**Background**

A university laboratory teaches how insects are steered by radio. Live beetles vary, tire and die, so students need a body that behaves the same every week. The product is a radio-steered artificial beetle with an electronic backpack: a life-size, jointed replica of a male *Mecynorrhina torquata* that carries the backpack and obeys it. An instrument workshop will build 50 a year.

**Goals**

- Pulses on one side turn the walking beetle to that side, a quarter turn within 30 s.
- It walks for at least 3 minutes on a charge. The backpack runs for half an hour.
- It walks with a 3 g load on the pronotum.
- Head, antennae, waist, all six legs, wing cases and wings move under their own power. The wings unfold and sweep at least 100°. Flight is not asked for.
- One pull by hand stops every drive in the body, without the radio.

**Constraints**

- Body without legs and antennae: 55 to 75 mm long, at most 32 mm wide.
- Mass ready to run: 9.3 g nominal, 12 g at most.
- It survives landing on one foot with twice its own weight.
- The backpack's circuit is fixed: a board 16 × 16 × 0.8 mm with a 5 × 3 mm antenna tab, and a 3.7 V, 10 mAh cell of 14.4 × 8.2 × 2.4 mm. It feeds only itself.
- Its output is 3.3 V pulses, 3 ms long, at 10 to 100 Hz, on two wires to each flank. They enter 2 mm apart and 3 mm deep.
- Use is indoors, on a dry, smooth bench at room temperature.
- One technician assembles each beetle under a microscope. There is no tooling for moulded parts.

The designer's answer:

## What a 10 g walker asks of its joints

I size the legs for 0.105 N in all, which is 10.7 g and so above the nominal mass. Walking on three feet, the middle leg stands alone on its side and may carry half of that, 52 mN. I estimate that the middle and hind hips then need 1.0 mN m to hold the body up, and the fore hips 0.7. Landing on one foot puts 2 × 0.105 = 0.21 N on an ankle.

The motions asked for add up to 38 driven axes: 24 in the legs, two antennae, three in the neck, one in the waist and eight in the wings and their cases. The two wing tips follow the fold.

## Thirty-eight drives in twelve grams

| Choice | Taken | Rejected |
|---|---|---|
| Drive | Opposed nickel-titanium coil bundles, 0.78 g for all 38 pairs with their cords | Geared motors: at even 0.5 g each, 19 g |
| Return | A second bundle; when cold it stays where it was left | A spring: it returns to one position, and the hot bundle must beat it all the time |
| Switches | One board in the trunk and two in the prothorax: 20 muscle and link wires cross the waist | One board: 14 pairs × 3 = 42 wires cross it |
| Hip's first link | Aluminium, with 0.3 mm walls | Printed, with 0.6 mm walls: two 1.3 mm pockets and three walls need 4.4 mm, in a 3.85 mm journal |
| Hip bearing | PTFE bush, friction 0.1 | Bare resin, friction 0.3: the swing keeps under 0.5 mN m instead of 1.4, and needs 0.7 |

One cord joins the two bundles of a pair. It runs round a drum across the joint and is glued there. The drum's radius, 0.6 to 2.45 mm, is the only gearing.

## Pull against need, axis by axis

Ratings are for a hot bundle at 170 MPa of shear, less the cold one at 60 MPa and friction. A middle hip has six strands: 1.71 N hot and 0.68 N cold at the drum, on a 1.5 mm arm, less 0.24 mN m in the pin, gives 1.3 mN m.

| Axis | Range | Gives, mN m | Needs, mN m (estimates) |
|---|---|---|---|
| Leg swing | 70° | 1.4 | 0.7: 52 mN slipping at friction 0.7, some 20 mm out |
| Lift, fore | 90° | 0.98 | 0.7 |
| Lift, middle and hind | 65° | 1.3 | 1.0 |
| Knee | 105° | 0.54 | set once, then held cold |
| Ankle | 70° | 0.11 | carries no weight |
| Waist | 8° | 1.8 | 0.35: 4 g, 9 mm ahead |
| Head nod, roll, turn | 25°, 40°, 20° | 0.69, 0.018, 0.06 | nod 0.03: 0.5 g, 6 mm ahead; roll: drag of nine wires, to be measured |
| Antenna | 60° | 0.06 | upright axis, no weight |
| Wing case | 42° | 0.54 | 0.05 |
| Wing stroke, pitch, fold | 120°, 90°, 85° | 0.49, 0.49, 0.27 | 0.04: 0.2 g at 20 mm |

The ankle's bundles have only two strands, because the shin is slim. The legs therefore stand on spurs at the ends of the tibiae, and the feet only touch.

## Standing on cold wire

Keeping a hip hot would drain the cell and heat the leg, so bundles are pulsed only to move. A cold hip bundle pulls 0.68 N on 1.5 mm; with the pin's friction it holds 1.1 mN m against the 1.0 needed. That margin is thin and rests on an estimate, so it isn't shown until a loaded hip is tested. A cold knee holds 0.40 mN m. The load that asks 1.0 of a hind hip 23 mm away asks 0.43 of the knee, 10 mm away: missed, so the hind shins must stand steeper.

Only the hips work in walking. A full cycle of both tripods takes 12 s, because one cell heats all the bundles in turn and each must cool before its joint turns back. I expect 27 mm a cycle.

## From the backpack's pulse to a step

The four wires plug into sockets in the flanks, and the trunk's board reads them across 68 kΩ. Pulses shorten the stride on their side. At 100 Hz they reverse that side's legs, which should turn the beetle on the spot by about 50° a cycle. The backpack shares no supply with the body.

The body has its own 25 mAh cell. Only one bundle is on at a time, in millisecond pulses: 3.7 V across 4.7 Ω plus 1.1 Ω of wiring and switches is 0.64 A, under the 1 A fuse and the cell's 0.75 A. A full cell at 4.2 V on a shortened bundle, whose resistance has fallen by a seventh, could pass 0.82 A for a millisecond, over the cell's limit. The common return needs another 0.5 Ω; that is to be tested. A shunt in the common return reads each bundle's resistance, which serves as position feedback, so no joint needs a sensor.

The cell has 0.6 mm above it to swell, an aluminised film between it and the hind legs' coils, and a thermistor that stops the drives above 50 °C. A keyed link under the tail carries the cell's current. Pulling it stops the body, and a lead in its place charges the cell.

## Pieces one technician can make

At 50 a year, printing suits the sculpted shells and limbs. Printed holes will not hold 0.03 mm of play, so every running bearing in a print is drilled afterwards.

| Pieces | Material | Process | What it asks of the shape |
|---|---|---|---|
| Trunk, back plate, pronotum, prosternum, head, wing cases | Resin that bears 100 °C, as coils reach 90 °C | Print, drill | 0.6 mm shells with supports kept inside; the head is solid |
| Femora, tibiae, tarsi, antennae, coxa collars, neck and wing links | Same resin | Print, drill | Straight access for the drill at each pin |
| Coxa, 6 | Aluminium 6061-T6 | Turn, mill, drill, anodise | Round about one axis; pockets open at the end |
| Coxa bush, 6 | PTFE | Turn | One chucking; pressed into a reamed 4.76 mm seat |
| Pins and pivots, 36 | Stainless steel 303 | Turn | Steps that set their own depth |
| Wing films, heat shield, tape pads | PET; foam for the pads | Laser | Flat: films 0.1 mm, pads 0.5 mm |
| Boards, 4 | FR4 | Etch, place, reflow | Muscle wires at the edges |

Bought parts are both cells, the radio chip, connectors, fuse, glass eyes, sleeving, the hind shins' hair fringes, polyimide tape, beeswax, four 1 × 3 mm screws and the muscle pairs, which are laced to order.

## Wings that fold without a second motor

The muscles for fold and pitch ride on the hinge plate at the wing's root, so their cords run straight to their drums. The tip's cords run in lined sheaths from a 2.1 mm spool to a 1.0 mm one. With a 0.1 mm cord on each, that is 2.2 to 1.1, so 85° of fold turns the tip by 170°.

## Wires, assembly and service

Each pair has three enamelled wires, 114 in all. The knee's and ankle's pass up the coxa in a silicone sleeve and hang in free bows at the joints.

1. Build the legs and push the middle and hind coxae into the trunk's bushes. The collar that locks each coxa is also its swing drum.
2. Join prothorax and trunk, fit the fore legs in the same way, then hang the head.
3. Solder the trunk's wires from above while it is open, then lay in the body cell.
4. Fit the back plate with its wings, then the wing cases, the pronotum and the backpack.

For a new cell, two screws between the opened wing cases free the back plate. It comes off with the wings on it, and its wires are long enough to lay it aside.

## Check against the brief

- **Quarter turn in 30 s:** about 22 s at 50° a cycle; to be tested, as it depends on the floor.
- **3 minutes' walking:** 25 mAh at an estimated 0.35 A lasts 257 s; to be tested.
- **Backpack, half an hour:** missed when it sends without pause, as 35 mA empties it in 17 minutes. The chip's program therefore switches the radio off between short exchanges and averages 15 mA at most, which takes 7.5 of the 10 mAh; commands then arrive a little later, and the half hour is to be tested.
- **3 g load:** missed on three feet. The hips would need 1.0 × 13.7 / 10.7 = 1.3 mN m and hold 1.1 cold. For a load, the technician therefore sets the trunk's board, through the socket under the tail, to lift one foot at a time, which is to be tested. The fore hips, nearest the load, hold 0.77 cold; their share on five feet must be worked out first.
- **Moving joints, 100° sweep:** the sweep is met, at 120°; the drives' torques are calculated and still to be tested.
- **One-pull stop:** met; the link under the tail breaks the plus lead to all three driver boards.
- **Body size:** met, about 65 mm long (55 to 75) and 28 mm wide (at most 32).
- **Mass:** estimated at 10.1 g, which is over nominal and under 12 g; to be weighed. The 0.8 g over must come off the prints, or the laboratory be asked to take it.
- **Landing on one foot:** 0.21 N across the fore tibia, 18.4 mm from the neck at its knee, gives about 24 MPa there if all of it counts as bending, though part of it twists the neck; to be tested, together with the knee's 0.6 mm cheeks. The resin's strength has yet to be set against it. A cold hip holds 1.1 mN m at most where this asks 4 to 5, and a cold hind knee 0.40 where it asks about 2, so both give way and need stops that spare their bundles.
- **Backpack and its wires:** met; board, tab and cell have the brief's sizes, the pronotum has a flat seat for the board, and the flank pins enter 2 mm apart and 3 mm deep.
- **50 a year by one technician:** not costed. No piece needs a mould. The 114 muscle wires take the most handwork; the first beetle's hours are to be timed.
- **The same every week:** not shown; coils strained by up to 3.5% can drift and tire, so their stroke needs an endurance test.

I accept some weak spots. The joints have no seals. The feet are stiff, so the claws cannot close.

Two I do not accept. Legs and wings break under a hand's force, so a cradle that lifts the beetle by its trunk has to be designed. And the coils lie open under the legs and reach 90 °C, just where a student picks the beetle up. Safe handling is missed, and no beetle goes to a class until each femur and tibia has a slotted guard that keeps fingertips off them and has been tested for its own heat. Its room has to be worked out first: the ankle's wires pass 0.3 mm below the femur's coils, and the raised fore femur lies against the prothorax. The test must also show how well the coils cool behind it. The model below has no guards yet.

design.py (build123d, millimetres) builds the pieces and their assembly, and ends with product, the parts list, where each made piece names the folder of its shop programs. Its other words: bodies: what moves as one, the first standing still; joins: how the copies of a body hold; joints: a tree, each at 0 in the pose drawn; couples: gears, screws, belts and cables; cables: drawn only; order: each copy with the way it comes from, and how far; show: about six seconds of the product at work; yearly: how many are made in a year; spec: the ratings, loads, sizes and flows of such a product; drives: what moves each axis; tools: tool points with their payload; balances: it walks, flies, swims or balances. Part 1 of 4:

FILE: design.py
"""Radio-steered beetle: a stimulator backpack on a jointed Mecynorrhina torquata.

The backpack is the laboratory's own. The living animal is rebuilt: resin for cuticle, opposed
shape-memory coils for muscles, three driver boards and a cell for nerve cord and fat body.

The head points to -y and the animal's left is +x. Paired pieces are drawn for the left side."""
import math
from bisect import bisect
from functools import cache
from itertools import accumulate
from types import SimpleNamespace as Sizes

from build123d import *


# ---- Shells. Rows: y, half width, bottom, top, fullness (2 is an ellipse), height of the widest line
WALL = 0.6
GLUE = 0.03
MARGIN_Z, MARGIN_SLOPE = 15.2, 0.13  # the pronotum's side edge, at y = 0 and as it falls to the head
WAIST_FRONT, WAIST_BACK = -0.1, 0.6
PRONOTUM = [  # y, half width, top
    (-17.6, 4.3, 15.6), (-16, 6.1, 16.9), (-13.3, 8.6, 18.6), (-10, 10.8, 20.1),
    (-7, 11.9, 21.1), (-4, 12.0, 21.8), (-1.5, 12.2, 22.1), (WAIST_FRONT, 11.7, 21.9)]
PROSTERNUM = [  # y, half width, bottom, fullness
    (-17.6, 4.3, 7.5, 2.2), (-16, 5.9, 7.3, 1.8), (-13.3, 8.3, 6.6, 1.4), (-10, 10.5, 6.0, 1.35),
    (-7, 11.6, 5.7, 1.5), (-4, 11.7, 5.9, 1.9), (WAIST_FRONT, 11.2, 6.9, 2.1)]
RIM, COLLAR_BEAD = (0.3, 0.45), (0.2, -17.5, -16.9)  # beads along the edges of pronotum and wing cases: proud, high; and over the neck: proud, from, to
TRUNK = [  # y, half width, bottom
    (WAIST_BACK, 11.2, 5.8), (2, 12.2, 4.7), (5, 12.6, 4.2), (10, 12.6, 4.1), (16, 12.6, 4.4),
    (21, 12.2, 4.9), (25, 11.4, 5.5), (32.4, 10.2, 6.4)]
TRUNK_WIDEST, TRUNK_TOP, TRUNK_TAIL = 13.2, 14.4, 5
DECK_TOP = TRUNK_TOP + WALL
BELLY_SPINE = ((0, 3.6, 4.9), (0, -1.6, 4.2), 2.6, 1.2)  # between the middle legs: root, tip, breadth, thickness
BELLY_SEAMS, SEAM = (13, 19.6, 22, 24.4, 26.6, 28.6, 30.4), (0.3, 0.15)
SIDE_PLATES = [[(1.5, 9.7), (7, 9.3), (13, 9.6)], [(10.6, 9.5), (10.9, 11.4), (9.9, 12.8)], [(1.5, 9.7), (1.7, 13.6)]]  # seams round the flank's plates: y, z
BELLY_LINE = (7.9, 19.5)  # the seam along the middle of the breast
WING_CASE = [  # y, half width, top, fullness
    (0.7, 11.7, 21.4, 2.3), (1.6, 12.8, 21.8, 2.6), (3.2, 13.5, 22.0, 2.8), (10, 13.4, 21.9, 2.7), (16, 13.5, 21.4, 2.7),
    (21, 13.2, 20.9, 2.8), (25, 12.5, 20.4, 2.9), (33.3, 11.4, 19.8, 3.0)]
CASE_WIDEST, CASE_TAIL = 14, 5.6
CASE_EDGE = [(0, 14.6), (4, 14.6), (7, 15.2), (10, 15.4), (15, 15.0), (22, 14.6), (34, 14.6)]  # y, z: the wings leave under its arch
CASE_INNER_EDGE = [(0.1, 34), (0.1, 10.4), (2.1, 6), (3.4, 4.3), (7.6, 0)]
CALLI = [((10.4, 4.6), 2.6, 0.3), ((7.2, 27.6), 3, 0.35)]  # the swellings at shoulder and tail: x and y, radius, proud
SCUTELLUM = [(3.4, 0.7), (1.6, 6), (0, 9.8)]
HEAD = [  # y, half width, bottom, top, fullness, height of the widest line
    (-31.9, 0.4, 10.0, 10.7, 2, 10.4), (-31.3, 0.8, 9.0, 10.5, 2.3, 9.9), (-30.2, 0.9, 8.3, 9.7, 2.4, 9.2), (-28.4, 1.05, 7.9, 9.5, 2.4, 9.1),
    (-26.2, 1.9, 7.6, 10.4, 2.4, 10.0), (-24.8, 2.9, 7.5, 11.7, 2.3, 11.3), (-23.4, 3.6, 7.6, 12.7, 2.5, 12.2), (-21.2, 3.5, 8.0, 13.7, 2.7, 12.7),
    (-19, 3.6, 8.7, 14.4, 2.5, 12.4), (-17, 3.0, 9.0, 14.3, 2.1, 11.7)]
BROW = [(2.9, -19.4, 13.2, 0.4), (3.0, -21.2, 13.1, 0.5), (3.1, -22.9, 12.4, 0.65), (3.5, -24.0, 12.5, 0.45), (3.8, -24.5, 13.0, 0.12)]  # ridge over the eye, ending in a tooth: x, y, z, radius
HEAD_RIM = [(3.05, -23.7, 12.05, 0.35), (2.45, -25, 11.2, 0.32), (1.7, -26.3, 10.05, 0.3), (0.95, -28.2, 9.3, 0.25), (0.7, -29.9, 9.35, 0.2)]  # the raised edge from brow to horn
CREST = [(0, -19.5, 13.9, 0.3), (0, -20.9, 13.45, 0.55), (0, -22.4, 12.8, 0.45), (0, -23.4, 12.05, 0.25)]  # the low ridge down the middle of the forehead
FOREHEAD_DISH = ((0, -23.7), 6, 0.3)  # x and y, radius, deep
HEAD_TEETH = [((1.3, -24.7, 9.3), (2.5, -26.3, 9.5), 1.5, 1.2), ((0.4, -29, 8.9), (1.0, -29.5, 9.9), 0.8, 0.6)]  # on the clypeus and the horn: root, tip, breadth, thickness
PALP = [(1.1, -21.6, 8.9, 0.55), (1.3, -22.8, 7.4, 0.42), (0.9, -24, 6.9, 0.3)]
EYE_AT, EYE_D = (3.6, -19.9, 12.3), 2.8
ANTENNA_AT, ANTENNA_SOCKET = (3.05, -22, 11.5), 1.5
SCAPE = [(1.0, 0.3), (1.3, 0.42), (1.75, 0.46), (2.05, 0.3)]  # along it, radius
ELBOW, ELBOW_AT = -34, 1.7  # there the beads turn forward
BEADS, BEAD, BEAD_R = 7, 0.5, (0.27, 0.35)  # count, length; radius at the waist and at the belly
LEAF_ROOT, LEAVES = 0.4, [(-0.05, 64, 1.5, 0.36), (0.4, 55, 1.75, 0.42), (0.8, 42, 1.7, 0.4)]  # the club's leaves all stand out to one side: along it, angle, length, radius
PIN_RELIEF = [(-0.45, -0.4), (-0.45, 0.4), (1, 1.3), (1, -1.3)]  # under the socket, for its pin
ANTENNA_POSE, ANTENNA_RANGE = {1: 0, -1: -22}, (-55, 5)  # the scape's angle from straight out, by side

# ---- Pivots: a tongue with a tendon drum, in a fork
# Every pin runs dry in a drilled bearing. It is glued only at its thinner tip or under its head, where a shoulder sets its depth and keeps the glue in.
TONGUE, SLOT, FORK = 1.2, 1.4, 2.8
END_PLAY, HEAD_PLAY = (SLOT - TONGUE) / 2, 0.05
PIN_HOLE, PIN_SEAT, PIVOT_HOLE, PIVOT_SEAT = 0.7, 0.5, 0.8, 0.6
RUNNING, SEATED, PIN_CHAMFER = 0.03, 0.05, 0.06  # the two clearances come off the pin
PIN_D, PIVOT_D = PIN_HOLE - RUNNING, PIVOT_HOLE - RUNNING
STOUT = Sizes(pin="Pin", tongue=TONGUE, slot=SLOT, wide=FORK, hole=PIN_HOLE, seat=PIN_SEAT, beyond=0.6)  # the forks of hips and wing cases; the seat is drilled so far beyond the tip
FINE = Sizes(pin="Fine pin", tongue=0.9, slot=1.1, wide=2.3, hole=0.5, seat=0.4, beyond=0.3)  # those of knees, ankles, antennae and neck
PIVOT_HEAD, PIVOT_TIP, LONG_HUB = (1.2, 0.25), 0.8, 2.4
TRUNNION_HEAD, TRUNNION_CHEEK, TRUNNION_DEPTH, TRUNNION_CLEAR = (1.7, 0.3), 1.1, 1.6, 1.0
FOLD_SPOOL, TIP_SPOOL, SPOOL_HIGH = 2.1, 1.0, 0.35  # with the tendon on them, they are as 2 to 1
FLANGE, GROOVE, TENDON_EYE, LUG_BEYOND = 0.15, 0.35, 0.4, 0.65  # a drum's groove passes under its neck or lug, through an eye
VEIN_T, FILM = 0.6, 0.1
PINS = {  # diameter and length of each step, from the tip
    **{fork.pin: [(fork.seat - SEATED, (fork.wide - fork.slot) / 2), (fork.hole - RUNNING, (fork.wide + fork.slot) / 2)] for fork in (STOUT, FINE)},
    "Trunnion": [(PIVOT_D, TRUNNION_CHEEK + TRUNNION_DEPTH - END_PLAY), TRUNNION_HEAD],
    "Long pivot": [(PIVOT_SEAT - SEATED, PIVOT_TIP), (PIVOT_D, END_PLAY + LONG_HUB + HEAD_PLAY), PIVOT_HEAD],
    "Fold pivot": [(PIN_D, FORK), (FOLD_SPOOL, SPOOL_HIGH), (FOLD_SPOOL + 2 * FLANGE, FLANGE)],
    "Tip pivot": [(PIN_SEAT - SEATED, VEIN_T - GLUE), (PIN_D, END_PLAY + TONGUE + HEAD_PLAY), (TIP_SPOOL, SPOOL_HIGH), (TIP_SPOOL + 2 * FLANGE, FLANGE)]}
FINE_DRUM = Sizes(tendon="Fine tendon", r=0.6, neck=1.0, eye=0.75)
KNEE_DRUM = Sizes(tendon="Knee tendon", r=0.8, neck=1.3, eye=0.9)
SMALL_DRUM = Sizes(tendon="Tendon", r=1.05, neck=1.4, eye=1.0)
HIP_DRUM = Sizes(tendon="Hip tendon", r=1.45, neck=1.6, eye=1.4)
WIDE_DRUM = Sizes(tendon="Wide tendon", r=2.45, neck=1.6, eye=2.4)
SCREW_D, SCREW_LENGTH, SCREW_PITCH, SCREW_HEAD = 1, 3, 0.25, 1.9  # countersunk and thread-forming; they hold the two lids
SCREW_HOLE, SCREW_PILOT, PILOT_DEPTH, SCREW_BOSS = 1.1, 0.85, 3, 2.4

# A bundle is one insulated coil, laced to and fro between a yoke and a terminal block of PEEK: its strands pull side by side and carry the current in series.
# One cord joins the two yokes; it is drawn through the drum's eye, set in a jig at mid range, and glued there.
# The two bundles are alike and are only pulsed, to move: a cold bundle holds the standing leg. They contract at 90 C and are soft again at 60 C.
HOT, OVERDRIVEN, COLD = 170, 210, 60  # MPa of shear at the inside of the coil: in the rated pull, in the hardest, and while a cold coil is stretched
DRY_FRICTION, PTFE_FRICTION = 0.3, 0.1
TERMINAL, FOOT, YOKE, YOKE_CHAMFER, COIL_GAP, DIVIDER = 0.5, 0.55, 0.25, 0.15, 0.02, 0.2
TENDON_T, TENDON_W = 0.1, 0.2
SHEATH_D, SHEATH_SEAT = 0.3, 0.4  # a close-wound coil lined with PTFE, for the wing tip's tendons
# Start and anchor: from the joint's axis to the yokes at mid stroke, and to the block. Lane: from the middle to each bundle, which lies so many coils abreast and so many layers deep.
# Room: wide, deep and corner of the printed channel in which the yokes slide.
SHORT_MUSCLE = Sizes(  # its bundles lie in two pockets of the coxa, and its cap stands on the coxa's end on two feet, open to the air. 3.5% of strain in the hip's range
    name="Short muscle", drum=HIP_DRUM, start=2.9, anchor=6.5, lane=0.8, wire=0.14, coil=0.5, abreast=2, layers=3, ohms=6.0, mount="cap", speed=60, grams=0.029)
FORE_MUSCLE = Sizes(**vars(SHORT_MUSCLE) | dict(name="Fore hip muscle", drum=SMALL_DRUM))  # the same stroke on a smaller drum, for the foreleg's longer lift
LONG_MUSCLE = Sizes(  # a strip parts its bundles, which lie open to the air under the femur. 2.7% in the knee's range
    name="Long muscle", drum=KNEE_DRUM, start=3.2, anchor=7.3, lane=0.62, wire=0.14, coil=0.48, abreast=2, layers=2, ohms=5.0, mount="room", room=(2.5, 1.24, 0.35), speed=60, grams=0.021)
CASE_MUSCLE = Sizes(  # its yokes never leave their room
    name="Case muscle", drum=SMALL_DRUM, start=2.0, anchor=5.3, lane=0.62, wire=0.13, coil=0.45, abreast=2, layers=2, ohms=4.7, mount="room", room=(2.62, 1.38, 0.4), speed=90, grams=0.016)
FOOT_MUSCLE = Sizes(
    name="Foot muscle", drum=FINE_DRUM, start=2.0, anchor=6.2, lane=0.31, wire=0.11, coil=0.38, abreast=1, layers=2, ohms=4.7, mount="room", room=(1.26, 1.0, 0.25), speed=60, grams=0.008)
FINE_MUSCLE = Sizes(  # 3.5% in the antenna's range
    name="Fine muscle", drum=FINE_DRUM, start=1.15, anchor=2.35, lane=0.38, wire=0.06, coil=0.25, abreast=2, layers=2, ohms=7.1, mount="room", room=(1.6, 0.84, 0.2), speed=90, grams=0.002)
WIDE_MUSCLE = Sizes(  # its foot stands in a pocket, whose wall takes the pull. 3.5% in the leg's swing, at whose ends the yokes still clear the collar
    name="Wide muscle", drum=WIDE_DRUM, start=3.85, anchor=8.5, lane=0.84, wire=0.15, coil=0.62, abreast=2, layers=2, ohms=5.1, mount="foot", speed=60, grams=0.034)
NECK_MUSCLE = Sizes(**vars(WIDE_MUSCLE) | dict(name="Neck muscle", drum=SMALL_DRUM))
WING_MUSCLE = Sizes(  # 3.2% in the wing's pitch
    name="Wing muscle", drum=SMALL_DRUM, start=2.25, anchor=5.4, lane=0.68, wire=0.125, coil=0.5, abreast=2, layers=2, ohms=5.5, mount="foot", speed=90, grams=0.016)
STROKE_MUSCLE = Sizes(**vars(WING_MUSCLE) | dict(name="Stroke muscle", start=2.45, anchor=6.3, ohms=6.6, grams=0.019))  # 3.3% in the wing's stroke
MUSCLES = [SHORT_MUSCLE, FORE_MUSCLE, LONG_MUSCLE, CASE_MUSCLE, FOOT_MUSCLE, FINE_MUSCLE, WIDE_MUSCLE, NECK_MUSCLE, WING_MUSCLE, STROKE_MUSCLE]
SEAT_TAPER, WIRE_BORE, FINE_BORE = 12, 0.9, 0.45  # a room narrows to the block's seat
CAP, CAP_FOOT = (3.7, 2.0), (0.4, 1.2)  # across, broad; each foot's thickness and breadth

# ---- Neck and waist
# The neck is a gimbal in the head's hollow ball: a yoke nods on two trunnions, a cross rolls in the yoke, and the head turns on the cross.
NECK_AT, NECK_R, NECK_PLAY, NECK_HALF = (0, -16, 11.6), 3.7, 0.35, 3.7
NECK_RANGE, ROLL_RANGE, TURN_RANGE = [-8, 17], [-20, 20], [-10, 10]
BALL_ROOM, BALL_RIM = 1.9, 0.4  # from the ball's centre to its room's front, and back to its rim
NOTCH_FROM, BALL_NOTCH = 1.2, [(0.25, -0.85, 4.1), (0.3, 0.8, 4.0)]  # each side of the ball is open for the yoke's arm: ahead, down, diameter
HEAD_FORK, HEAD_FORK_HALF = [(-2.1, 3), (-0.5, 1.15), (0.75, 1.15)], 0.75  # the upper outline of its cheeks: back from the centre, up
ROLL_DRUM_AT, CROSS_END, CROSS_HUB = 1.55, 2.6, 1.4
YOKE_PLAN = [(-3.5, 0), (-2.3, 0), (-2.3, 2.2), (-1.5, 2.7), (1.2, 2.7), (1.6, 2.3), (1.6, 0), (2.7, 0), (2.7, 2.8), (1.7, 3.6), (-1.7, 3.6), (-3.5, 2.7)]  # x, y from the centre
YOKE_T, YOKE_POCKET_T = 1.2, 2.6
HEAD_WIRE_WAY = [(0, -22.1, 11.1), (0, -18.8, 11.1)]  # from between the antennae's muscles to the end of the head's own
HEAD_WIRE_EXIT = [(0, -19.4, 11.1), (1.5, -17.6, 9.9)]  # and from there into the ball, on each side
WAIST_AT, WAIST_HALF, WAIST_RANGE = (0, -2.2, 12.5), 2.4, [-1, 7]
NECK_RISE, WAIST_RISE, KEEL_OFFSET = 39, 30, 1.5  # their muscles rise to a keel, over the fore coxae
KEEL_STEM, KEEL_HEAD = (0.6, -7.7, -5.1), [(-7.7, 12.9), (-5.1, 12.9), (-7.8, 18.2), (-9, 19), (-10.6, 19), (-11.6, 17.8), (-11.4, 15), (-9, 14.8)]  # half thickness, front, back; y, z
SLEEVE, SLEEVE_AT = (1.2, 0.8, 2.2), (1.2, -0.7, 9.45)  # outside, bore, length: the prothorax's wires are potted in it
SHIELD_LUG = (5, 7)
SHIELD_SCREW_AT, SHIELD_SCREW_GRIP, SHIELD_PILLAR = (3.75, -0.3, -0.35), 0.9, 7.2  # under the backpack, from the middle of its seat
PILLAR_WEB = [(-0.4, 5), (-0.4, 14.6), (-2.6, 17), (-3.6, 17), (-3.7, 12), (-3.2, 9.5), (-3.2, 5)]  # y, z: it is the waist's cheek, and carries the pillar down to floor and rear wall
PILLAR_FOOT = [(-0.4, 13.5), (-0.4, 14.6), (-2.6, 17), (-2.6, 13.5)]  # as wide as the pillar, over the trunnion's head

# ---- Legs. Rows: along the link, inner edge, outer edge, underside, top. Pose: swing, lift, knee, ankle
COXA_LEAN = 20
COXA = Sizes(nose=1.6, flare=70, land=0.3, shoulder=1.9, shoulder_r=2.3, journal_d=3.85, collar=4.5, length=5.7, flats=2.7, slot=2.0, pocket=(2.1, 1.3, 3.8), chamfer=0.15)
WIRE_WAY = Sizes(d=0.55, bend=1.6, slant=68, mitre=0.1, mouth=0.9)  # for the wires of knee and ankle: along each flat of the coxa, and out square to its cheek
HIP_SLEEVE = Sizes(d=0.5, bore=0.35, proud=0.3, bend_r=0.4)
BUSH = Sizes(bore=3.9, d=4.82, seat=4.76, flange=(5.3, 0.3), end_play=0.05, boss=6.1)  # pressed into a 3/16 inch reamed seat, then sized with a plug; the coxa rocks half a degree in it
COLLAR_LUG = -110  # from the femur's side, so that no leg unwinds its tendon
HIP_CRANK, HIP_DROP, KNEE_CRANK = -45, 1.1, 45
TROCHANTER = [(0.9, -2.0), (1.6, -0.4), (3.2, -0.2), (3.2, -1.2), (1.9, -2.0)]
KNEE_NECK = [(0.55, 1.3), (1.25, 0.4), (2.4, 0.3), (2.4, 1.3)]
CHEEK_R, CONDYLE_D, KNEE_SLOT, KNEE_VENT = 1.05, 1.4, 2.2, 3.5  # from the knee to the fork's end, and to where the femur's underside is open
FEMUR_WIRE_EXIT, FEMUR_FULLNESS, TIBIA_FULLNESS = (1.6, -1.5), 2.9, 2.5  # behind the knee muscle's block, and under it
SWING_SPAN, KNEE_RANGE, ANKLE_SPAN = 70, (0, 105), 70
ANKLE_R, ANKLE_SLOT, ANKLE_BOSS = 0.85, 1.2, 1.3
FOOT_ROOT, FOOT_JOINTS, FOOT_BEND = 1.2, (0, 0.14, 0.3, 0.46, 0.62, 1), 2.5  # where the beads begin; their ends, as shares of the rest; the power by which a foot bends toward its tip
FOOT_BEAD, CLAW_BEAD = [(0, 0.74), (0.45, 0.9), (0.82, 1)], [(0, 0.68), (0.22, 0.7), (0.45, 0.8), (0.68, 1), (0.88, 1.15), (1, 0.9)]  # along a bead, and of the foot's radius
CLAW, CLAW_SPLAY = [(-0.3, 0, 0.2), (0.3, -0.03, 0.23), (0.7, -0.28, 0.2), (0.85, -0.62, 0.16), (0.75, -0.95, 0.11)], (0.13, 0.36)  # beyond the tarsus: along, up, radius; aside at root and tip
# Roll: the tibia's rows are turned so far about its length. Thorns: root, tip, breadth at the root. Bend: how far each foot's tip lies down and inward, and how far its last bead bows outward.
LEGS = {
    "fore": Sizes(
        hip=(5.1, -9.5, 5.9), femur=11.2, tibia=19, tarsus=11.9, twist=-53, roll=-20, ankle_twist=70, foot_r=(0.54, 0.48),
        swing_mid=-5, lift=(-65, 25), lifter=FORE_MUSCLE, ankle_top=65, muscle_turn=42, knee_lean=-8,  # at the top of its lift the femur lies against the prothorax, and the stretched foot stands above the back
        pose={1: (-8, 15, 88, 37), -1: (-11, 16, 88, 32)}, bend={1: (-0.6, 2.4, 0.15), -1: (-0.1, 0.25, 0.42)},
        femur_rows=[(1.0, -0.6, 0.8, -0.6, 0.7), (2.2, -0.65, 1.35, -0.7, 0.85), (3.7, -0.62, 2.5, -0.7, 1.1), (6.2, -0.92, 2.9, -0.75, 1.5), (8.4, -1.25, 2.65, -1.15, 1.5),
                    (10.2, -1.65, 1.9, -1.15, 1.35), (11.2, -1.15, 1.2, -1.1, 1.15), (12.3, -1.05, 1.05, -1.05, 1.05)],
        tibia_rows=[(0.7, 0.4, 1.4, -0.15, 0.7), (2.1, 0.1, 1.8, -0.4, 0.8), (3.3, -0.55, 2.15, -0.6, 0.85), (6.4, -0.95, 2.85, -0.75, 0.95), (9.6, -0.9, 2.35, -0.75, 1.0), (12, -0.95, 2.2, -0.75, 1.1),
                    (14.3, -0.98, 1.25, -0.75, 1.15), (16, -0.98, 0.98, -0.75, 1.15), (17.8, -1.2, 1.2, -0.8, 1.1), (19, -1.12, 1.12, -0.85, 0.9), (19.9, -1.1, 1.1, -0.85, 0.85)],
        thorns=[
            ((6.0, 1.9, 0.1), (8.1, 3.8, -0.2), 6.0), ((11.2, 1.5, 0.1), (12.2, 3.9, -0.3), 4.0), ((16.8, 0.6, 0.1), (18.4, 3.6, -0.4), 3.6),
            ((5.0, -0.45, 0.1), (5.8, -1.45, 0), 2.0), ((6.4, -0.55, 0.1), (7.1, -1.6, 0), 1.6), ((7.7, -0.55, 0.1), (8.7, -2.3, 0), 2.6), ((10.3, -0.5, 0.1), (11.4, -2.7, 0), 3.4),
            ((13.2, -0.55, 0.1), (14.2, -3.1, 0), 3.4), ((15, -0.6, 0.1), (15.5, -1.7, 0.2), 1.5), ((17.4, -0.65, 0.1), (18.1, -2.9, 0.2), 2.8)],
        spurs=[((18.2, -1.0, 0), (20.5, -2.4, 0.1), 1.3)]),
    "mid": Sizes(
        hip=(5.6, 4.6, 3.1), femur=13.6, tibia=11.6, tarsus=9.3, twist=-73, roll=58, ankle_twist=58, foot_r=(0.5, 0.46),
        swing_mid=21, lift=(-53, 12), lifter=SHORT_MUSCLE, ankle_top=65, muscle_turn=0, knee_lean=0,
        pose={1: (50, -11, 80, 25), -1: (-7, -9, 70, 24)}, bend={1: (4.8, 0, 0), -1: (-1.4, 0.4, 0)},
        femur_rows=[(1.0, -0.75, 0.75, -0.6, 0.65), (3, -1.25, 1.2, -0.65, 0.85), (5.8, -1.7, 1.7, -0.65, 1.15), (8.4, -1.75, 1.75, -0.7, 1.2), (10.8, -1.68, 1.68, -1.15, 1.18),
                    (12.4, -1.3, 1.3, -1.12, 1.12), (13.6, -1.05, 1.05, -1.1, 1.1), (14.7, -1, 1, -1.05, 1.05)],
        tibia_rows=[(0.7, 0, 1.0, -1.2, -0.3), (2.6, -0.4, 1.25, -1.25, 0.3), (5, -0.6, 1.6, -1.1, 0.95), (7, -0.65, 1.65, -1.05, 1.0), (9, -0.7, 1.2, -1.0, 1.0), (11.6, -0.85, 0.9, -1.12, 1.12), (12.5, -0.85, 0.85, -1.1, 1.1)],
        thorns=[((6.6, 1.1, -0.2), (7.9, 2.2, -0.4), 2.4)],
        spurs=[((10.4, -0.2, 0.85), (12, -1.5, 1.0), 0.9), ((11, 0.3, -0.85), (13, 0.9, -1.0), 0.8)]),
    "hind": Sizes(
        hip=(5.6, 16.8, 3.3), femur=13.8, tibia=15, tarsus=14.4, twist=10, roll=-40, ankle_twist=-40, foot_r=(0.64, 0.42),
        swing_mid=42, lift=(-48, 17), lifter=SHORT_MUSCLE, ankle_top=60, muscle_turn=0, knee_lean=0,
        pose={1: (31, 15, 0, -8), -1: (74, 4, 12, -4)}, bend={1: (0.6, 0, 0), -1: (0.6, 0, 0)},
        femur_rows=[(1.0, -0.75, 0.75, -0.6, 0.65), (3, -1.4, 1.2, -0.65, 0.85), (6, -1.8, 1.7, -0.65, 1.15), (8.6, -1.8, 1.8, -0.7, 1.2), (11, -1.68, 1.68, -1.15, 1.18),
                    (12.6, -1.3, 1.3, -1.12, 1.12), (13.8, -1.05, 1.05, -1.1, 1.1), (14.9, -1, 1, -1.05, 1.05)],
        tibia_rows=[(0.7, -0.5, 0.95, -0.3, 1.1), (2.8, -0.65, 0.9, -0.5, 1.15), (6, -0.6, 1.05, -0.85, 1.05), (9, -0.6, 1.25, -1.0, 1.0), (13.2, -0.65, 1.5, -1.05, 1.05), (15, -0.85, 1.1, -1.12, 1.12), (15.9, -0.85, 0.9, -1.1, 1.1)],
        thorns=[],
        spurs=[((14.6, 0.4, -0.85), (17.2, 3.8, -0.9), 0.8), ((14.4, -0.2, -0.85), (16.6, -0.7, -1.1), 0.8)]),
}
HIP_BOW, THIGH_WIRES = (0.9, -0.2, -2.7), [(0, 0, -1.9), (-2, 0, -1.35), (-3.5, 0, -1.3), (-5.5, 0, -0.85), (-7.5, 0, -0.9)]  # the wires' way under the femur
SHIN_WIRES = {"fore": [(10.6, -0.1, -1), (6, 0.3, -1.05), (2.2, 0.4, -0.95)], "mid": [(3, -0.45, -0.9), (1.8, 0.2, -1.05)], "hind": [(6.6, -1, 0), (4.6, -0.6, -0.8), (2.2, 0, -1)]}
THORN_FLANK = [(0, 1), (0.2, 0.76), (0.4, 0.42), (0.6, 0.24), (0.8, 0.12), (1, 0)]  # from root to tip, and of the root's breadth
FEMUR_HOLLOW = [(2.4, 0.3, 1.8, 0.6), (4.4, 0.5, 2.25, 1.15), (6.8, 0.35, 2.38, 1.28), (8.8, -0.3, 2.2, 1.1), (9.8, -1.3, 1.9, 0.6)]  # along the fore femur's front: x, y, z, radius
FEMUR_TOOTH = ((10.1, -0.8, 0.85), (10.4, -2.6, 0.9), 2.6, 0.7)  # at the fore knee: root, tip, breadth, thickness
TIBIA_KEEL = [(2.6, 1.0, 0.5, 0.22), (5.8, 0.9, 0.7, 0.38), (9, 0.6, 0.76, 0.38), (12, 0.55, 0.86, 0.38), (15, 0.05, 0.92, 0.34), (17.4, 0, 0.82, 0.2)]  # down the fore tibia's back: x, y, z, radius
FRINGE = Sizes(at=(2.5, 0.76), rise=3.4, strip=(10.8, 0.2, 0.7), hair=0.1, pitch=0.2, rows=(-8, 0, 8), lean=30, lengths=(1.5, 1.35, 1.6, 1.4, 1.55), short=9)  # on the hind tibia: its rows fan out, and its first hairs are short

# ---- Wing cases and wings
CASE_AT, CASE_AXIS, CASE_PULL, CASE_RANGE = (5, 2.6, 19.6), (0.72, -0.62, -0.31), (0.44, 0.07, 0.89), [0, 42]
CASE_REST = (2, 1.2, 30.7)  # the post that bears the tails of the shut cases: breadth, length, y
TOWER = (3.7, 2.5, 0.9)  # round the wing case's muscle: wide, deep, corner
WING_AT, FOLDED, FOLD_RANGE = (9.8, 8.7, 16.8), 91, [0, 85]
STROKE_RANGE = [-70, 50]  # between flank and wing case
PITCH_RANGE, TIP_RATIO = [-45, 45], -2
WING_DRUM, WING_HUB_R, LUG = 1.0, 0.85, 1.2  # the drum's width, on rocker and wing
ROCKER_FRONT, ROCKER_NOSE, ROCKER_BACK, ROCKER_SLOT = 4.1, 1.2, 2.0, 1.35  # from the folding axis
STUB, AXILLARY_ARM, PAD_DEPTH = (1.5, 2.7), 1.1, 1.6  # from and to; the arm's breadth; from a wing muscle's middle to the back of its pad
AXILLARY_WEB = [(0.3, 0.5), (1.6, 0.5), (1.6, 4.7), (-0.8, 4.7)]
TIP_POST, TIP_GUIDE = (1.9, 2.6), (-3.2, -2.4)  # from and to: each holds the ends of two sheaths
SHEATH_GAP, SHEATH_HALF = 0.45, 1.0  # from the middle of such a seat to its holes, and to its ends
VEIN_Z, DECK_RAMP = -0.1, 0.3  # the folded tip clears the deck by 0.8, and a ramp leads it on
TIP_AT, TIP_BOSS, TIP_LENGTH, TIP_FOLDED = (20.4, 5), 1.9, 15, -174
WING_OUTLINE = [(7.2, 0.6), (12, -0.2), (17.5, 0.4), (20.7, 1.6), (22, 5), (20.6, 8.7), (16, 9.2), (9.8, 9.3), (8.0, 7.8)]
WING_SPAR = [(4.6, 1.45, 0.5, 0.55), (8.5, 2.0, 0.4, 0.46), (13, 2.85, 0.22, 0.3)]  # x, y, z, radius
WING_VEINS = [
    (1.0, [(4.7, 1.4), (9, 1.15), (12, 0.3), (17.5, 0.9), (20.2, 1.9)]), (0.7, [(4.7, 1.4), (12, 2.6), TIP_AT]), (0.6, [(20.2, 1.9), TIP_AT, (20.2, 8.2)]),
    (0.6, [(6.5, 1.7), (11, 5), (16, 8.8)]), (0.6, [(6.9, 1.7), (9, 5), (11, 8.9)]), (0.6, [(7.6, 1.8), (8.0, 4.4), (8.5, 7.5)])]
TIP_OUTLINE = [(-0.3, -3.4), (5, -3.4), (9.5, -2.6), (13, -1), (TIP_LENGTH + 0.5, 0.5), (12.5, 2.1), (7, 3.3), (3, 3.7), (-0.3, 3.2), (-1.3, 0)]
TIP_VEINS = [(0.9, [(0, 0), (1.2, -2.8), (5, -2.9), (9.5, -2.1), (13, -0.4)]), (0.6, [(0, 0), (6.5, 0), (12, 1.5)]), (0.6, [(0, 0), (3, 1.4), (6, 3.0)])]
BULKHEAD = [(0, -0.7), (0.7, 0), (0.7, 2.2), (-6.6, 2.2), (-6.6, -0.7)]
WING_WINDOW = (7, 13, 5.7, 15.6)  # in the back plate, for the wing's root, its muscles and their wires: x and y, from and to
DECK_CORNER = [(9.4, 0.2), (13, 0.2), (13, 3.4)]  # cut away for the wing case's shoulder
WING_BAY, BAY_STEP = (7.1, 15.6), 11.8  # in the flank: y, from and to; ahead of the step it is deeper, for the wing's hub. Air comes in by it, and leaves by the vents

# ---- Inside the trunk
NERVE_BOARD, NERVE_STRIP, NERVE_BOARD_AT = (15, 17, 0.8), 1.6, (0, 10, 11.7)  # the strip along its back carries the master switches and the shunt
PAD_PITCH, PAD_INSET = 0.8, 0.7
NERVE_EDGES = {  # the muscles that are soldered along each half of its front, side and back edge
    "front": ["hind ankle", "mid ankle"],
    "side": ["fore lift", "wing case", "wing stroke", "fore knee", "hind lift", "hind knee", "mid swing", "hind swing", "wing fold", "wing pitch"],
    "back": ["mid lift", "mid knee"]}
PULSE_PADS, PROGRAM_PAD = [(4.3, -6.2), (4.3, -7.3)], (5.3, 1.4)  # signal and return; UPDI: underneath on the left, on top on the right
THERMISTOR_PAD = (-5.3, 3.0)  # on top
CELL_PADS, SERVICE_PAD = [(5.7, 9.2), (6.7, 9.2)], (-5.7, 9.2)  # holes for plus and minus, and for the service socket's minus
BUS_PADS = {"VBAT": (5.3, -1.75), "GND": (5.3, -3.4), "RETURN": (5.3, -6.4), "LINK": (0, -4.45)}  # to the chest boards: underneath for the left one, on top for the right
CHEST_BOARD, CHEST_BOARD_AT, CHEST_BOARD_TURN = (5.1, 9.0, 0.8), (7.35, -6.5, 14.9), -14  # one on each side of the prothorax; the right one lies end for end
CHEST_EDGE = ["antenna", "neck", "midline", "fore ankle", "fore swing"]  # the muscles that are soldered along its inner edge, on top
CHEST_BUS = {"VBAT": (-1.7, 3.7), "RETURN": (0.3, 3.7), "GND": (-1.8, -3.6), "LINK": (-1.8, -2.6)}  # underneath
CHEST_LEDGE = (1.75, 2.9, -2.6, -0.8)  # the post that it is glued on: x and y from its middle, from and to
BOARD_LEDGE, BOARD_PLAY = (3.4, 0.45, 0.6), 0.05  # under its front corners: from x, deep, high
DECK_HOLE = (3.0, 6.6)
BODY_CELL, BODY_CELL_Y, CELL_PLAY, CELL_SWELL = (15.8, 8.2, 3.4), 25.15, 0.3, 0.6  # it lies on a pad of foam tape, with so much room round it and over it
CELL_GUARD = (8, 0.9)  # long, and how far it laps over the edge
CRADLE = (2.6, 5, 2.8)  # half widths of shelf and front wall; the wall's height
HEAT_SHIELD = [(9.5, -3.9), (9.3, -0.6), (8.1, 0.2), (6.4, 4.2)]  # its left edge, from the cell's middle: it parts the cell from the hind legs' coils and the service socket's tails
FUSE, FUSE_AT = (0.8, 1.6, 0.6), (8.7, -1.6)  # a 0603 chip, beside the cell's tabs
VENT, VENTS_AT, VENT_PITCH, VENTS = (5.4, 1.2), (3.7, 20.2), 2.4, 8  # a row of slots on each side of the back plate, over board and cell
SERVICE_AT, SERVICE_SOCKET, SERVICE_PITCH, LINK = (0, 28, 6.8), (4.1, 2.8, 2.3), 1.27, (3.9, 2.6, 2, 2)  # under the tail; the link's body, and its pins' length
SERVICE_HOLES = [(1, 1), (1, -1), (0, 1), (0, -1), (-1, -1)]  # column and row: the cell's plus, the board's plus, two programming lines, minus. The sixth is blanked, as a key
BACK_SCREW_AT = (2.2, 30.9)  # between the tails of the opened wing cases, where a straight driver reaches
BACK_HOOK, BACK_HOOK_X = [(1.3, 14.5), (1.3, 13.6), (0.9, 13.6), (0.7, 13.4), (0.7, 13.1), (2.1, 13.1), (2.1, 14.5)], (5.7, 7.3)  # y, z: its toe enters the trunk's front wall
IMPLANT_AT, IMPLANT_PITCH, IMPLANT_DEPTH = (12.3, 4.4, 12), 2.0, 3
IMPLANT_SOCKET, IMPLANT_SUNK = (4, 2, 2.6), 0.6

# ---- Backpack, about the middle of the board's underside
SEAT_AT, SEAT_PITCH = (0, -3.2, 21.75), 9
PACK_AT, PACK_TURN, CELL_TURN = (0.35, -0.3), 6, -6  # board and cell are taped on by hand, each a little askew
BOARD, BOARD_T, TAB = 16, 0.8, (5, 3)
TAPE = (6, 6, 0.5)
CHIP, CHIP_AT = (7, 7, 0.9), (-1.2, -0.9)  # CC2431 in a QFN-48 package
SOCKET, SOCKET_PITCH, SOCKET_HOLE, SOCKET_DEPTH = (4.3, 2.8, 2.8), 1.0, 0.4, 2.2  # two rows of four, 1.0 mm pitch
SOCKET_HOLES = [(column, row) for column in range(4) for row in range(2)]
OUTPUT_AT, POWER_AT, LED_AT = (-5.2, 5), (1, 5), (5.6, -7.1)
CELL, CELL_AT, CELL_TAB_END, WRAP = (14.4, 8.2, 2.4), (-1.1, -1.7), 2.2, (5, 0.08)
CELL_FOLDS = (-2, 2.2, 0.25)  # the hollow between its folded side seams, which the wrap follows: from, to, deep
PLUG_COVER, PLUG_LEAN, PLUG_BASE = (3.3, 2.4, 3.6), 8, (2, 1.2, 1.2)
CONTACT_D, CONTACT_TAIL, CONTACT_SLIT = 0.65, (0.3, 1.8, 0.12), 0.12
LOCK_PIN, PLUG_PIN, ELECTRODE_PIN = 3.3, 3.6, 3.3
ELECTRODE_D, BARE_ELECTRODE, LEAD_D, BODY_LEAD = 0.18, 0.127, 0.5, 0.35
MAGNET_WIRE = 0.1  # litz of seven enamelled strands, 0.03 each
TACKS = {  # x and y on the pronotum; height; the heading of the wires in it and how far the smear runs, all round, both from the back
    1: ((10.6, -4.4), 0.8, 210, (2.2, 1.4, 1.2, 2.1, 2.5, 1.6, 1.7, 2.3, 1.7, 2.0)),
    -1: ((11.2, -4.8), 1.2, 305, (2.8, 1.6, 1.2, 1.5, 1.2, 2.0, 2.3, 1.3, 1.0, 1.5))}
TACK_RISE = [(-0.9, 1.08), (-0.1, 1), (0.45, 0.78), (0.85, 0.45), (1, 0.15)]  # of its height, and of its outline
TACK_WIRE, TACK_WAY = 0.3, (0.5, 0.24)  # the electrodes lie so far over the shell, in a way so wide and high
SEAL = (2.2, 1.9, 1.0)

UP = (Align.CENTER, Align.CENTER, Align.MIN)
DOWN = (Align.CENTER, Align.CENTER, Align.MAX)
CUT = Mode.SUBTRACT
LENGTHWISE = Plane((0, 0, 0), x_dir=(0, 1, 0), z_dir=(0, 0, 1))
SIDES = {1: "left", -1: "right"}


# ======== Sculpted bodies

def section(x, y0, y1, z0, z1, n, mid):
    """The outline across X at x: y0 to y1 wide at height mid, z0 to z1 high, of fullness n."""
    y, half, edges = (y0 + y1) / 2, (y1 - y0) / 2, []
    for high in (z1 - mid, z0 - mid):
        turns = [k * math.pi / 200 for k in range(201)]
        rise = [abs(math.sin(t)) ** (2 / n) if 0 < k < 200 else 0 for k, t in enumerate(turns)]
        fine = [Vector(x, y + half * math.copysign(abs(math.cos(t)) ** (2 / n), math.cos(t)), mid + high * r) for t, r in zip(turns, rise)]
        run = [0, *accumulate((b - a).length for a, b in zip(fine, fine[1:]))]
        spots = [(bisect(run, s := run[-1] * k / 8) - 1, s) for k in range(1, 8)]
        points = [fine[0], *(fine[i] + (fine[i + 1] - fine[i]) * ((s - run[i]) / (run[i + 1] - run[i])) for i, s in spots), fine[-1]]
        ways = [Vector(0, 0, way * high).normalized() * (run[-1] / 8) for way in (1, -1)]
        edges.append(Edge.make_spline(points, ways, parameters=list(range(9)), scale=False))
    return Wire(edges)


def dome(row, depth):
    """Rows that close the last row over that depth."""
    x, y0, y1, z0, z1, n, mid = row
    y = (y0 + y1) / 2
    return [(x - depth * (1 - math.sqrt(1 - f * f)), y + (y0 - y) * f, y + (y1 - y) * f, mid + (z0 - mid) * f, mid + (z1 - mid) * f, n, mid)
            for f in (1, 0.97, 0.9, 0.8, 0.65, 0.5, 0.35, 0.2)]


def even(rows, count):
    """Rows at even steps, on curves that pass through the given ones and never overshoot them."""
    steps = [math.hypot(b[0] - a[0], max(abs(v - u) for u, v in zip(a[1:5], b[1:5]))) for a, b in zip(rows, rows[1:])]
    rates = [[(v - u) / h for u, v in zip(a, b)] for a, b, h in zip(rows, rows[1:], steps)]
    slopes = [rates[0], *([2 * p * q / (p + q) if p * q > 0 else 0 for p, q in zip(a, b)] for a, b in zip(rates, rates[1:])), rates[-1]]
    out = []
    for i in range(count):
        s, k = i * sum(steps) / (count - 1), 0
        while k < len(steps) - 1 and s > steps[k]:
            s, k = s - steps[k], k + 1
        t, h = s / steps[k], steps[k]
        out.append([(1 + 2 * t) * (1 - t) ** 2 * a + t * (1 - t) ** 2 * h * p + t * t * (3 - 2 * t) * b + t * t * (t - 1) * h * q
                    for a, b, p, q in zip(rows[k], rows[k + 1], slopes[k], slopes[k + 1])])
    return out


def body(rows, wall=0.0, tail=0.0, at=Plane.XY, count=20):
    """A smooth solid along X through rows (x, y0, y1, z0, z1, n, mid), domed over its last tail mm. With wall: the room inside."""
    if wall:
        def slope(k, i):
            a, b = rows[max(k - 1, 0)], rows[min(k + 1, len(rows) - 1)]
            return (b[i] - a[i]) / (b[0] - a[0])
        rows = [(r[0], *(r[i] + wall * math.hypot(1, slope(k, i)) * (1 if i % 2 else -1) for i in range(1, 5)), *r[5:]) for k, r in enumerate(rows)]
        rows = [(rows[0][0] - 0.05, *rows[0][1:]), *rows[1:-1], (rows[-1][0] - wall, *rows[-1][1:])]
    if tail:
        rows = rows[:-1] + dome(rows[-1], tail - wall)
    return Solid.make_loft([at * section(*r) for r in even(rows, count)])


def margin(y):
    return MARGIN_Z + MARGIN_SLOPE * y


@cache
def pronotum_body(wall=0.0, wider=0.0):
    return body([(y, -w - wider, w + wider, margin(y) - 4, top, 2.1, margin(y) - 0.3) for y, w, top in PRONOTUM], wall, at=LENGTHWISE)


@cache
def prosternum_body(wall=0.0):
    return body([(y, -w, w, low, margin(y) + 5, n, margin(y) + 0.3) for y, w, low, n in PROSTERNUM], wall, at=LENGTHWISE)


@cache
def trunk_body(wall=0.0):
    return body([(y, -w, w, low, TRUNK_WIDEST + 12, 2.1, TRUNK_WIDEST) for y, w, low in TRUNK], wall, TRUNK_TAIL, LENGTHWISE, 26)


@cache
def case_body(wall=0.0, wider=0.0):
    return body([(y + wider * y / WING_CASE[-1][0], -w - wider, w + wider, CASE_WIDEST - 5, top, n, CASE_WIDEST) for y, w, top, n in WING_CASE], wall, CASE_TAIL, LENGTHWISE, 30)


def limb_body(rows, n, tail, count=26):
    return body([(x, y0, y1, z0, z1, n, (z0 + z1) / 2) for x, y0, y1, z0, z1 in rows], tail=tail, count=count)


def thorn(root, tip, breadth, thick):
    """A spine with hollow flanks from root to tip, flattened along Z."""
    root, tip = Vector(root), Vector(tip)
    way = (tip - root).normalized()
    rings = [Plane(root + (tip - root) * t, x_dir=way.cross(Vector(0, 0, 1)), z_dir=way) * Wire([Edge.make_ellipse(max(breadth / 2 * f, 0.13), max(min(thick, 0.9 * breadth) / 2 * f, 0.12))])
             for t, f in ((0, 1), (0.5, 0.55), (1, 0))]
    return Solid.make_loft(rings)


def hook(root, tip, breadth, thick):
    """A tooth that flows out of a blade's edge along Y, and curves toward the foot."""
    root, reach = Vector(root), Vector(tip) - Vector(root)
    return Solid.make_loft([Plane(root + Vector(reach.X * t * t, reach.Y * t, reach.Z * t), x_dir=(1, 0, 0), z_dir=(0, 1, 0))
                            * Wire([Edge.make_ellipse(0.12 + (breadth / 2 - 0.12) * f, 0.11 + (min(thick, 0.6 * breadth) / 2 - 0.11) * (f + 1 - t) / 2)]) for t, f in THORN_FLANK])


def strand(rows, ruled=False):
    """A round rod through rows (x, y, z, radius)."""
    spots = [Vector(r[:3]) for r in rows]
    ways = [spots[min(k + 1, len(spots) - 1)] - spots[max(k - 1, 0)] for k in range(len(spots))]
    return Solid.make_loft([Wire.make_circle(r[3], Plane(p, x_dir=w.cross(Vector(0, 0, 1)), z_dir=w)) for r, p, w in zip(rows, spots, ways)], ruled)


def rod(a, b, d):
    a, b = Vector(a), Vector(b)
    return Solid.make_cylinder(d / 2, (b - a).length, Plane(a, z_dir=b - a))


def block(x0, x1, y0, y1, z0, z1):
    return Solid.make_box(abs(x1 - x0), abs(y1 - y0), abs(z1 - z0), Plane((min(x0, x1), min(y0, y1), min(z0, z1))))


def prism(points, z0, z1):
    return Solid.extrude(Face(Wire.make_polygon([(x, y, z0) for x, y in points])), (0, 0, z1 - z0))


# ======== Frames. At each joint Z is the axis, X runs along the link and the muscle lies toward -X.

def frame(at, x, z):
    z = Vector(z).normalized()
    return Location(Plane(at, x_dir=Vector(x) - z * Vector(x).dot(z), z_dir=z))


def spot(place, x=0.0, y=0.0, z=0.0):
    return (place * Pos(x, y, z)).position


def way(place, x=0.0, y=0.0, z=0.0):
    return spot(place, x, y, z) - place.position


def across(v, side):
    v = Vector(v)
    return Vector(side * v.X, v.Y, v.Z)


def sided(place, side, round_piece=False):
    """A left-hand place on that side. On the right a piece lies mirrored in its own Z, or in its own Y if it is round."""
    return frame(across(place.position, side), across(way(place, x=1), side), across(way(place, z=1), side) * (1 if round_piece else side))


def hip_frame(leg):
    """Z up the coxa, X outward."""
    return Pos(leg.hip) * Rot(0, -COXA_LEAN, 0)


def swing_frame(leg):
    """The swing muscle's place, level with the coxa's collar."""
    return hip_frame(leg) * Pos(0, 0, COXA.collar + TONGUE / 2) * Rot(0, 0, -90 - leg.muscle_turn)


def knee_frame(leg):
    """The knee, seen from the hip."""
    return Pos(leg.femur, -HIP_DROP, 0) * Rot(leg.twist, 0, 0)


def knee_pull(leg):
    """The knee muscle's place, which leans into the femur's arch."""
    return knee_frame(leg) * Rot(0, 0, leg.knee_lean)


def ankle_frame(leg):
    """The ankle, seen from the knee."""
    return Pos(leg.tibia, 0, 0) * Rot(leg.ankle_twist, 0, 0)

def leg_frames(leg, side):
    """The links of one leg in that side's pose, as left-hand places."""
    swing, lift, knee, ankle = leg.pose[side]
    coxa = hip_frame(leg) * Rot(0, 0, swing) * frame((0, 0, 0), (0, 0, -1), (0, -1, 0))
    femur = coxa * Rot(0, 0, 90 + lift)
    tibia = femur * knee_frame(leg) * Rot(0, 0, -knee)
    return Sizes(coxa=coxa, femur=femur, knee=femur * knee_frame(leg), tibia=tibia, ankle=tibia * ankle_frame(leg), tarsus=tibia * ankle_frame(leg) * Rot(0, 0, ankle))


def surface_frame(shell, start, heading):
    """The place where a ray first meets the shell, Z pointing out of it."""
    point, normal = shell.find_intersection_points(Axis(start, heading))[0]
    return frame(point, (0, 1, 0), normal)


MARGIN = Plane((0, 0, MARGIN_Z), x_dir=(1, 0, 0), z_dir=(0, -MARGIN_SLOPE, 1))
NECK = frame(NECK_AT, (0, -1, 0), (1, 0, 0))
WAIST = frame(WAIST_AT, (0, 1, 0), (1, 0, 0))
NECK_PULL = NECK * Pos(0, 0, NECK_HALF - WING_DRUM / 2) * Rot(0, 0, NECK_RISE)
TURN = frame(NECK_AT, (0, 1, 0), (0, 0, -1))
ROLL = frame(spot(TURN, ROLL_DRUM_AT), (1, 0, 0), (0, 1, 0))
ROLL_SHOULDER = ROLL * Pos(0, 0, CROSS_END - ROLL_DRUM_AT)
FEELER = frame(ANTENNA_AT, (1, 0, 0), (0, 0, -1))
CHEST_SEAT = Pos(CHEST_BOARD_AT) * Rot(0, 0, CHEST_BOARD_TURN)
FRINGE_SEAT = Rot(LEGS["hind"].roll, 0, 0) * Pos(*FRINGE.at) * Rot(0, 0, FRINGE.rise)  # on the tibia
UNDERSIDE = Rot(180, 0, 0)  # the legs' pins go in from below
WAIST_PULL = WAIST * Rot(180, 0, 0) * Pos(0, 0, KEEL_OFFSET) * Rot(0, 0, WAIST_RISE)
NECK_DRUM, WAIST_DRUM = NECK_PULL * Rot(0, 0, -sum(NECK_RANGE) / 2), WAIST_PULL * Rot(0, 0, -WAIST_RISE)
CASE = frame(CASE_AT, CASE_PULL, CASE_AXIS)
CASE_DRUM = CASE * Rot(0, 0, -CASE_RANGE[1] / 2)
ROCKER = frame(WING_AT, (0, 1, 0), (0, 0, 1))
STROKE = frame((WING_AT[0], WING_AT[1] - ROCKER_FRONT, WING_AT[2]), (1, 0, 0), (0, 1, 0))
STROKE_PULL = STROKE * Pos(0, 0, WING_DRUM / 2)
WING = Pos(WING_AT) * Rot(0, 0, FOLDED)
TIP = WING * Pos(*TIP_AT, VEIN_Z - FILM - END_PLAY) * Rot(0, 0, TIP_FOLDED)
STROKE_DRUM = frame((WING_DRUM / 2 - ROCKER_FRONT, 0, 0), (0, -1, 0), (1, 0, 0))  # on the rocker
PITCH_DRUM = frame((STUB[1] + END_PLAY + WING_DRUM / 2, 0, 0), (0, -1, 0), (1, 0, 0))  # on the wing
FOLD_PULL = frame((0, 0, (FORK + TENDON_W) / 2 + GLUE), (0, -1, 0), (0, 0, 1))  # on the axillary plate, level with the fold pivot's spool
TIP_SPOOL_AT = frame((*TIP_AT, VEIN_Z - FILM + TONGUE + HEAD_PLAY + SPOOL_HIGH / 2), Vector(TIP_AT) - Vector(WING_VEINS[1][1][1]), (0, 0, 1))  # X along its main vein
TIP_SEATS = [frame((TIP_POST[1], k * SHEATH_GAP, (FORK + SPOOL_HIGH) / 2), (0, 0, 1), (1, 0, 0)) for k in (1, -1)]  # at each seat Z points along the sheath that leaves it
GUIDE_SEATS = [TIP_SPOOL_AT * frame((TIP_GUIDE[0], k * SHEATH_GAP, 0), (0, 0, 1), (-1, 0, 0)) for k in (1, -1)]
IMPLANT = frame(IMPLANT_AT, (0, 1, 0), (1, 0, 0))
SERVICE = frame(SERVICE_AT, (1, 0, 0), (0, 0, -1))
CELL_SEAT = Pos(0, BODY_CELL_Y, TRUNK_TOP - CELL_SWELL - BODY_CELL[2])
SHELF = CELL_SEAT * Pos(0, 0, -TAPE[2] - FILM)
FUSE_SEAT = SHELF * Pos(*FUSE_AT, FILM)
SLEEVE_WAY = frame(SLEEVE_AT, (1, 0, 0), (0, 1, 0))
BACK_SCREW = Pos(*BACK_SCREW_AT, DECK_TOP)
SEAT = Pos(SEAT_AT) * Rot(SEAT_PITCH, 0, 0)
SHIELD_SCREW = SEAT * Pos(SHIELD_SCREW_AT)
PACK = SEAT * Pos(*PACK_AT, TAPE[2] + CHIP[2]) * Rot(0, 0, PACK_TURN)
PACK_TOP = PACK * Pos(0, 0, BOARD_T)
PACK_CELL = PACK_TOP * Pos(*CELL_AT, TAPE[2] + CELL[2] / 2) * Rot(0, 0, CELL_TURN)
OUTPUT, POWER = PACK_TOP * Pos(*OUTPUT_AT), PACK_TOP * Pos(*POWER_AT)
WIRE_BENDS = {k: Pos(-WIRE_WAY.bend, 0, k * COXA.flats / 2) * Rot(0, 90 - k * WIRE_WAY.slant, 0) for k in (1, -1)}  # in the coxa, Z out through the cheek


def bundle_width(muscle):
    return muscle.abreast * (muscle.coil + COIL_GAP)


def terminal_half(muscle):
    return muscle.lane + bundle_width(muscle) / 2


def slant(muscle, x, y):
    """Radians by which a taut cord leans outward, on its way to the drum from so far behind it and so far aside."""
    return math.asin((muscle.drum.r + TENDON_T / 2) / math.hypot(x, y)) - math.atan2(y, x)


def splay(muscle):
    """A free bundle lies in line with its cord; walls keep the others straight."""
    return slant(muscle, muscle.anchor, muscle.lane) if muscle.mount == "foot" else 0


def joint_torque(muscle, shear, rub):
    """N m from either bundle at that shear, less the cold one's pull and the friction of yokes and bearing; rub is the bearing's friction radius."""
    index = muscle.coil / muscle.wire - 1
    wahl = (4 * index - 1) / (4 * index - 4) + 0.615 / index
    per_stress = muscle.abreast * muscle.layers * math.pi * muscle.wire ** 2 / (8 * index * wahl)
    wall = muscle.room[0] / 2 if muscle.mount == "room" else muscle.lane + COXA.pocket[1] / 2 if muscle.mount == "cap" else None
    skew = slant(muscle, muscle.start, wall - bundle_width(muscle) / 2) if wall else 0
    pull, back = (per_stress * stress / (math.cos(skew) + k * DRY_FRICTION * math.sin(skew)) for k, stress in ((1, shear), (-1, COLD)))
    return ((pull - back) * (muscle.drum.r + TENDON_T / 2) - (pull + back) * rub) / 1000


def socket_hole(column, row):
    """The mouth of a socket's hole: column 0 to 3 toward +x, row 0 in front."""
    return Pos((column - 1.5) * SOCKET_PITCH, (row - 0.5) * SOCKET_PITCH, SOCKET[2])


def nerve_pads(name, side):
    """Three holes of the nerve board, in its own plane: the first bundle, the common wire and the second bundle."""
    edge, k = next((edge, names.index(name)) for edge, names in NERVE_EDGES.items() if name in names)
    half_x, half_y = NERVE_BOARD[0] / 2 - PAD_INSET, NERVE_BOARD[1] / 2 - PAD_INSET
    if edge == "side":
        middle, outward = Vector(half_x, (2 * k + 1 - len(NERVE_EDGES[edge])) * PAD_PITCH), Vector(1, 0)
    else:
        outward = Vector(0, -1 if edge == "front" else 1)
        middle = Vector((2 * k + 1) * PAD_PITCH, 0) + outward * half_y
    along = outward.cross(Vector(0, 0, 1)) * PAD_PITCH / 2
    return [across(pad, side) for pad in (middle - along, middle - outward * PAD_PITCH, middle + along)]


def chest_pads(name):
    """Three such lands of a chest board."""
    middle, along = Vector(PAD_INSET - CHEST_BOARD[0] / 2, (2 * CHEST_EDGE.index(name) + 1 - len(CHEST_EDGE)) * PAD_PITCH), Vector(0, PAD_PITCH / 2)
    return [middle + along, middle + Vector(PAD_PITCH, 0), middle - along]


@cache
def tack_frame(side):
    """Where that side's wax lies on the pronotum, as a left-hand place."""
    return surface_frame(pronotum_body(), (*TACKS[side][0], 30), (0, 0, -1))


# ======== Features that the joints share

def pin_hole(length=3.0, d=PIN_HOLE):
    return rod((0, 0, -length / 2), (0, 0, length / 2), d)


def eye_frame(drum):
    """The middle of a drum's eye, Z along it."""
    return frame((drum.eye, 0, 0), (1, 0, 0), (0, 1, 0))


def groove(drum):
    """The tendon's way round a drum, and its eye toward +X."""
    with BuildPart() as way_round:
        Cylinder(drum.r + FLANGE + GLUE, GROOVE)
        Cylinder(drum.r, GROOVE, mode=CUT)
        add(eye_frame(drum) * pin_hole(drum.neck + 1, TENDON_EYE))
    return way_round.part


def tongue(drum, length=None, thick=TONGUE):
    """A drum's blank, with the neck that carries it toward +X, or with only a lug for its eye."""
    with BuildPart() as part:
        with BuildSketch():
            Rectangle(length or drum.eye + LUG_BEYOND, drum.neck, align=(Align.MIN, Align.CENTER))
            if not length:
                Circle(drum.eye + LUG_BEYOND, mode=Mode.INTERSECT)
            Circle(drum.r + FLANGE)
        extrude(amount=thick / 2, both=True)
    return part.part


def stalk(length):
    """A fine drum's blank on a round neck."""
    with BuildPart() as part:
        Cylinder(FINE_DRUM.neck / 2, length, rotation=(0, 90, 0), align=UP)
        chamfer(part.edges().sort_by(Axis.X)[-1], FLANGE)
        Cylinder(length + FLANGE, FINE.tongue, mode=Mode.INTERSECT)
        Cylinder(FINE_DRUM.r + FLANGE, FINE.tongue)
    return part.part


def fork_holes(fork=STOUT):
    """The pin enters by the +Z cheek, and its tip is glued in the other."""
    return [rod((0, 0, 0), (0, 0, 2.5), fork.hole), rod((0, 0, 0), (0, 0, -fork.wide / 2 - fork.beyond), fork.seat)]


def fork_room(muscle, slot, fork=STOUT, half=3.0, ahead=2.5):
    """The fork's slot, and the room behind it. The muscle's block is glued at its end, through the bore for the wires."""
    with BuildPart() as part:
        with BuildSketch(Plane.YZ.offset(GLUE - slot if fork is FINE else 0)):
            RectangleRounded(*muscle.room)
        extrude(amount=-muscle.anchor - (GLUE - slot if fork is FINE else 0))
        extrude(part.faces().sort_by(Axis.X)[0], amount=TERMINAL + GLUE, taper=SEAT_TAPER)
        add(block(-slot, ahead, -half, half, -fork.slot / 2, fork.slot / 2))
    return part.part


def terminal_pad(muscle, depth):
    """A pad, on the -Z side, for the foot of a muscle's terminal block."""
    half = terminal_half(muscle) + 0.4
    return block(-muscle.anchor - TERMINAL - 0.4, 0.8 - muscle.anchor, -half, half, -depth, -bundle_width(muscle) / 2 - 0.1)


def terminal_pocket(muscle):
    """The foot's seat in its pad, and the room for block and coils."""
    half, deep, back = terminal_half(muscle) + 0.05, bundle_width(muscle) / 2 + 0.08, -muscle.anchor - TERMINAL - 0.05
    seat = block(back, GLUE - muscle.anchor, -half, half, -bundle_width(muscle) / 2 - FOOT - GLUE, 0)
    spread = half + (muscle.anchor - muscle.start) * math.tan(splay(muscle)) + 0.1
    return seat + prism([(back, -half), (-muscle.anchor, -half), (-muscle.start, -spread), (-muscle.start, spread), (-muscle.anchor, half), (back, half)], -deep, deep)


def sheath_holes(seats, length):
    """A sheath is slid along its hole until the tendon is taut, and glued."""
    return [seat * rod((0, 0, 0.05), (0, 0, -length - 0.05), SHEATH_SEAT) for seat in seats]


def screw_seat():
    """A lid's countersunk hole; z = 0 is the top of the screw's head."""
    with BuildPart() as seat:
        Cylinder(SCREW_HEAD / 2, 1, align=UP)
        Cone(SCREW_HOLE / 2, SCREW_HEAD / 2, (SCREW_HEAD - SCREW_HOLE) / 2, align=DOWN)
        Cylinder(SCREW_HOLE / 2, 1.5, align=DOWN)
    return seat.part


def below_screw(grip, length, d):
    """A boss or a pilot hole that begins under a lid of that thickness."""
    return rod((0, 0, -grip), (0, 0, -grip - length), d)
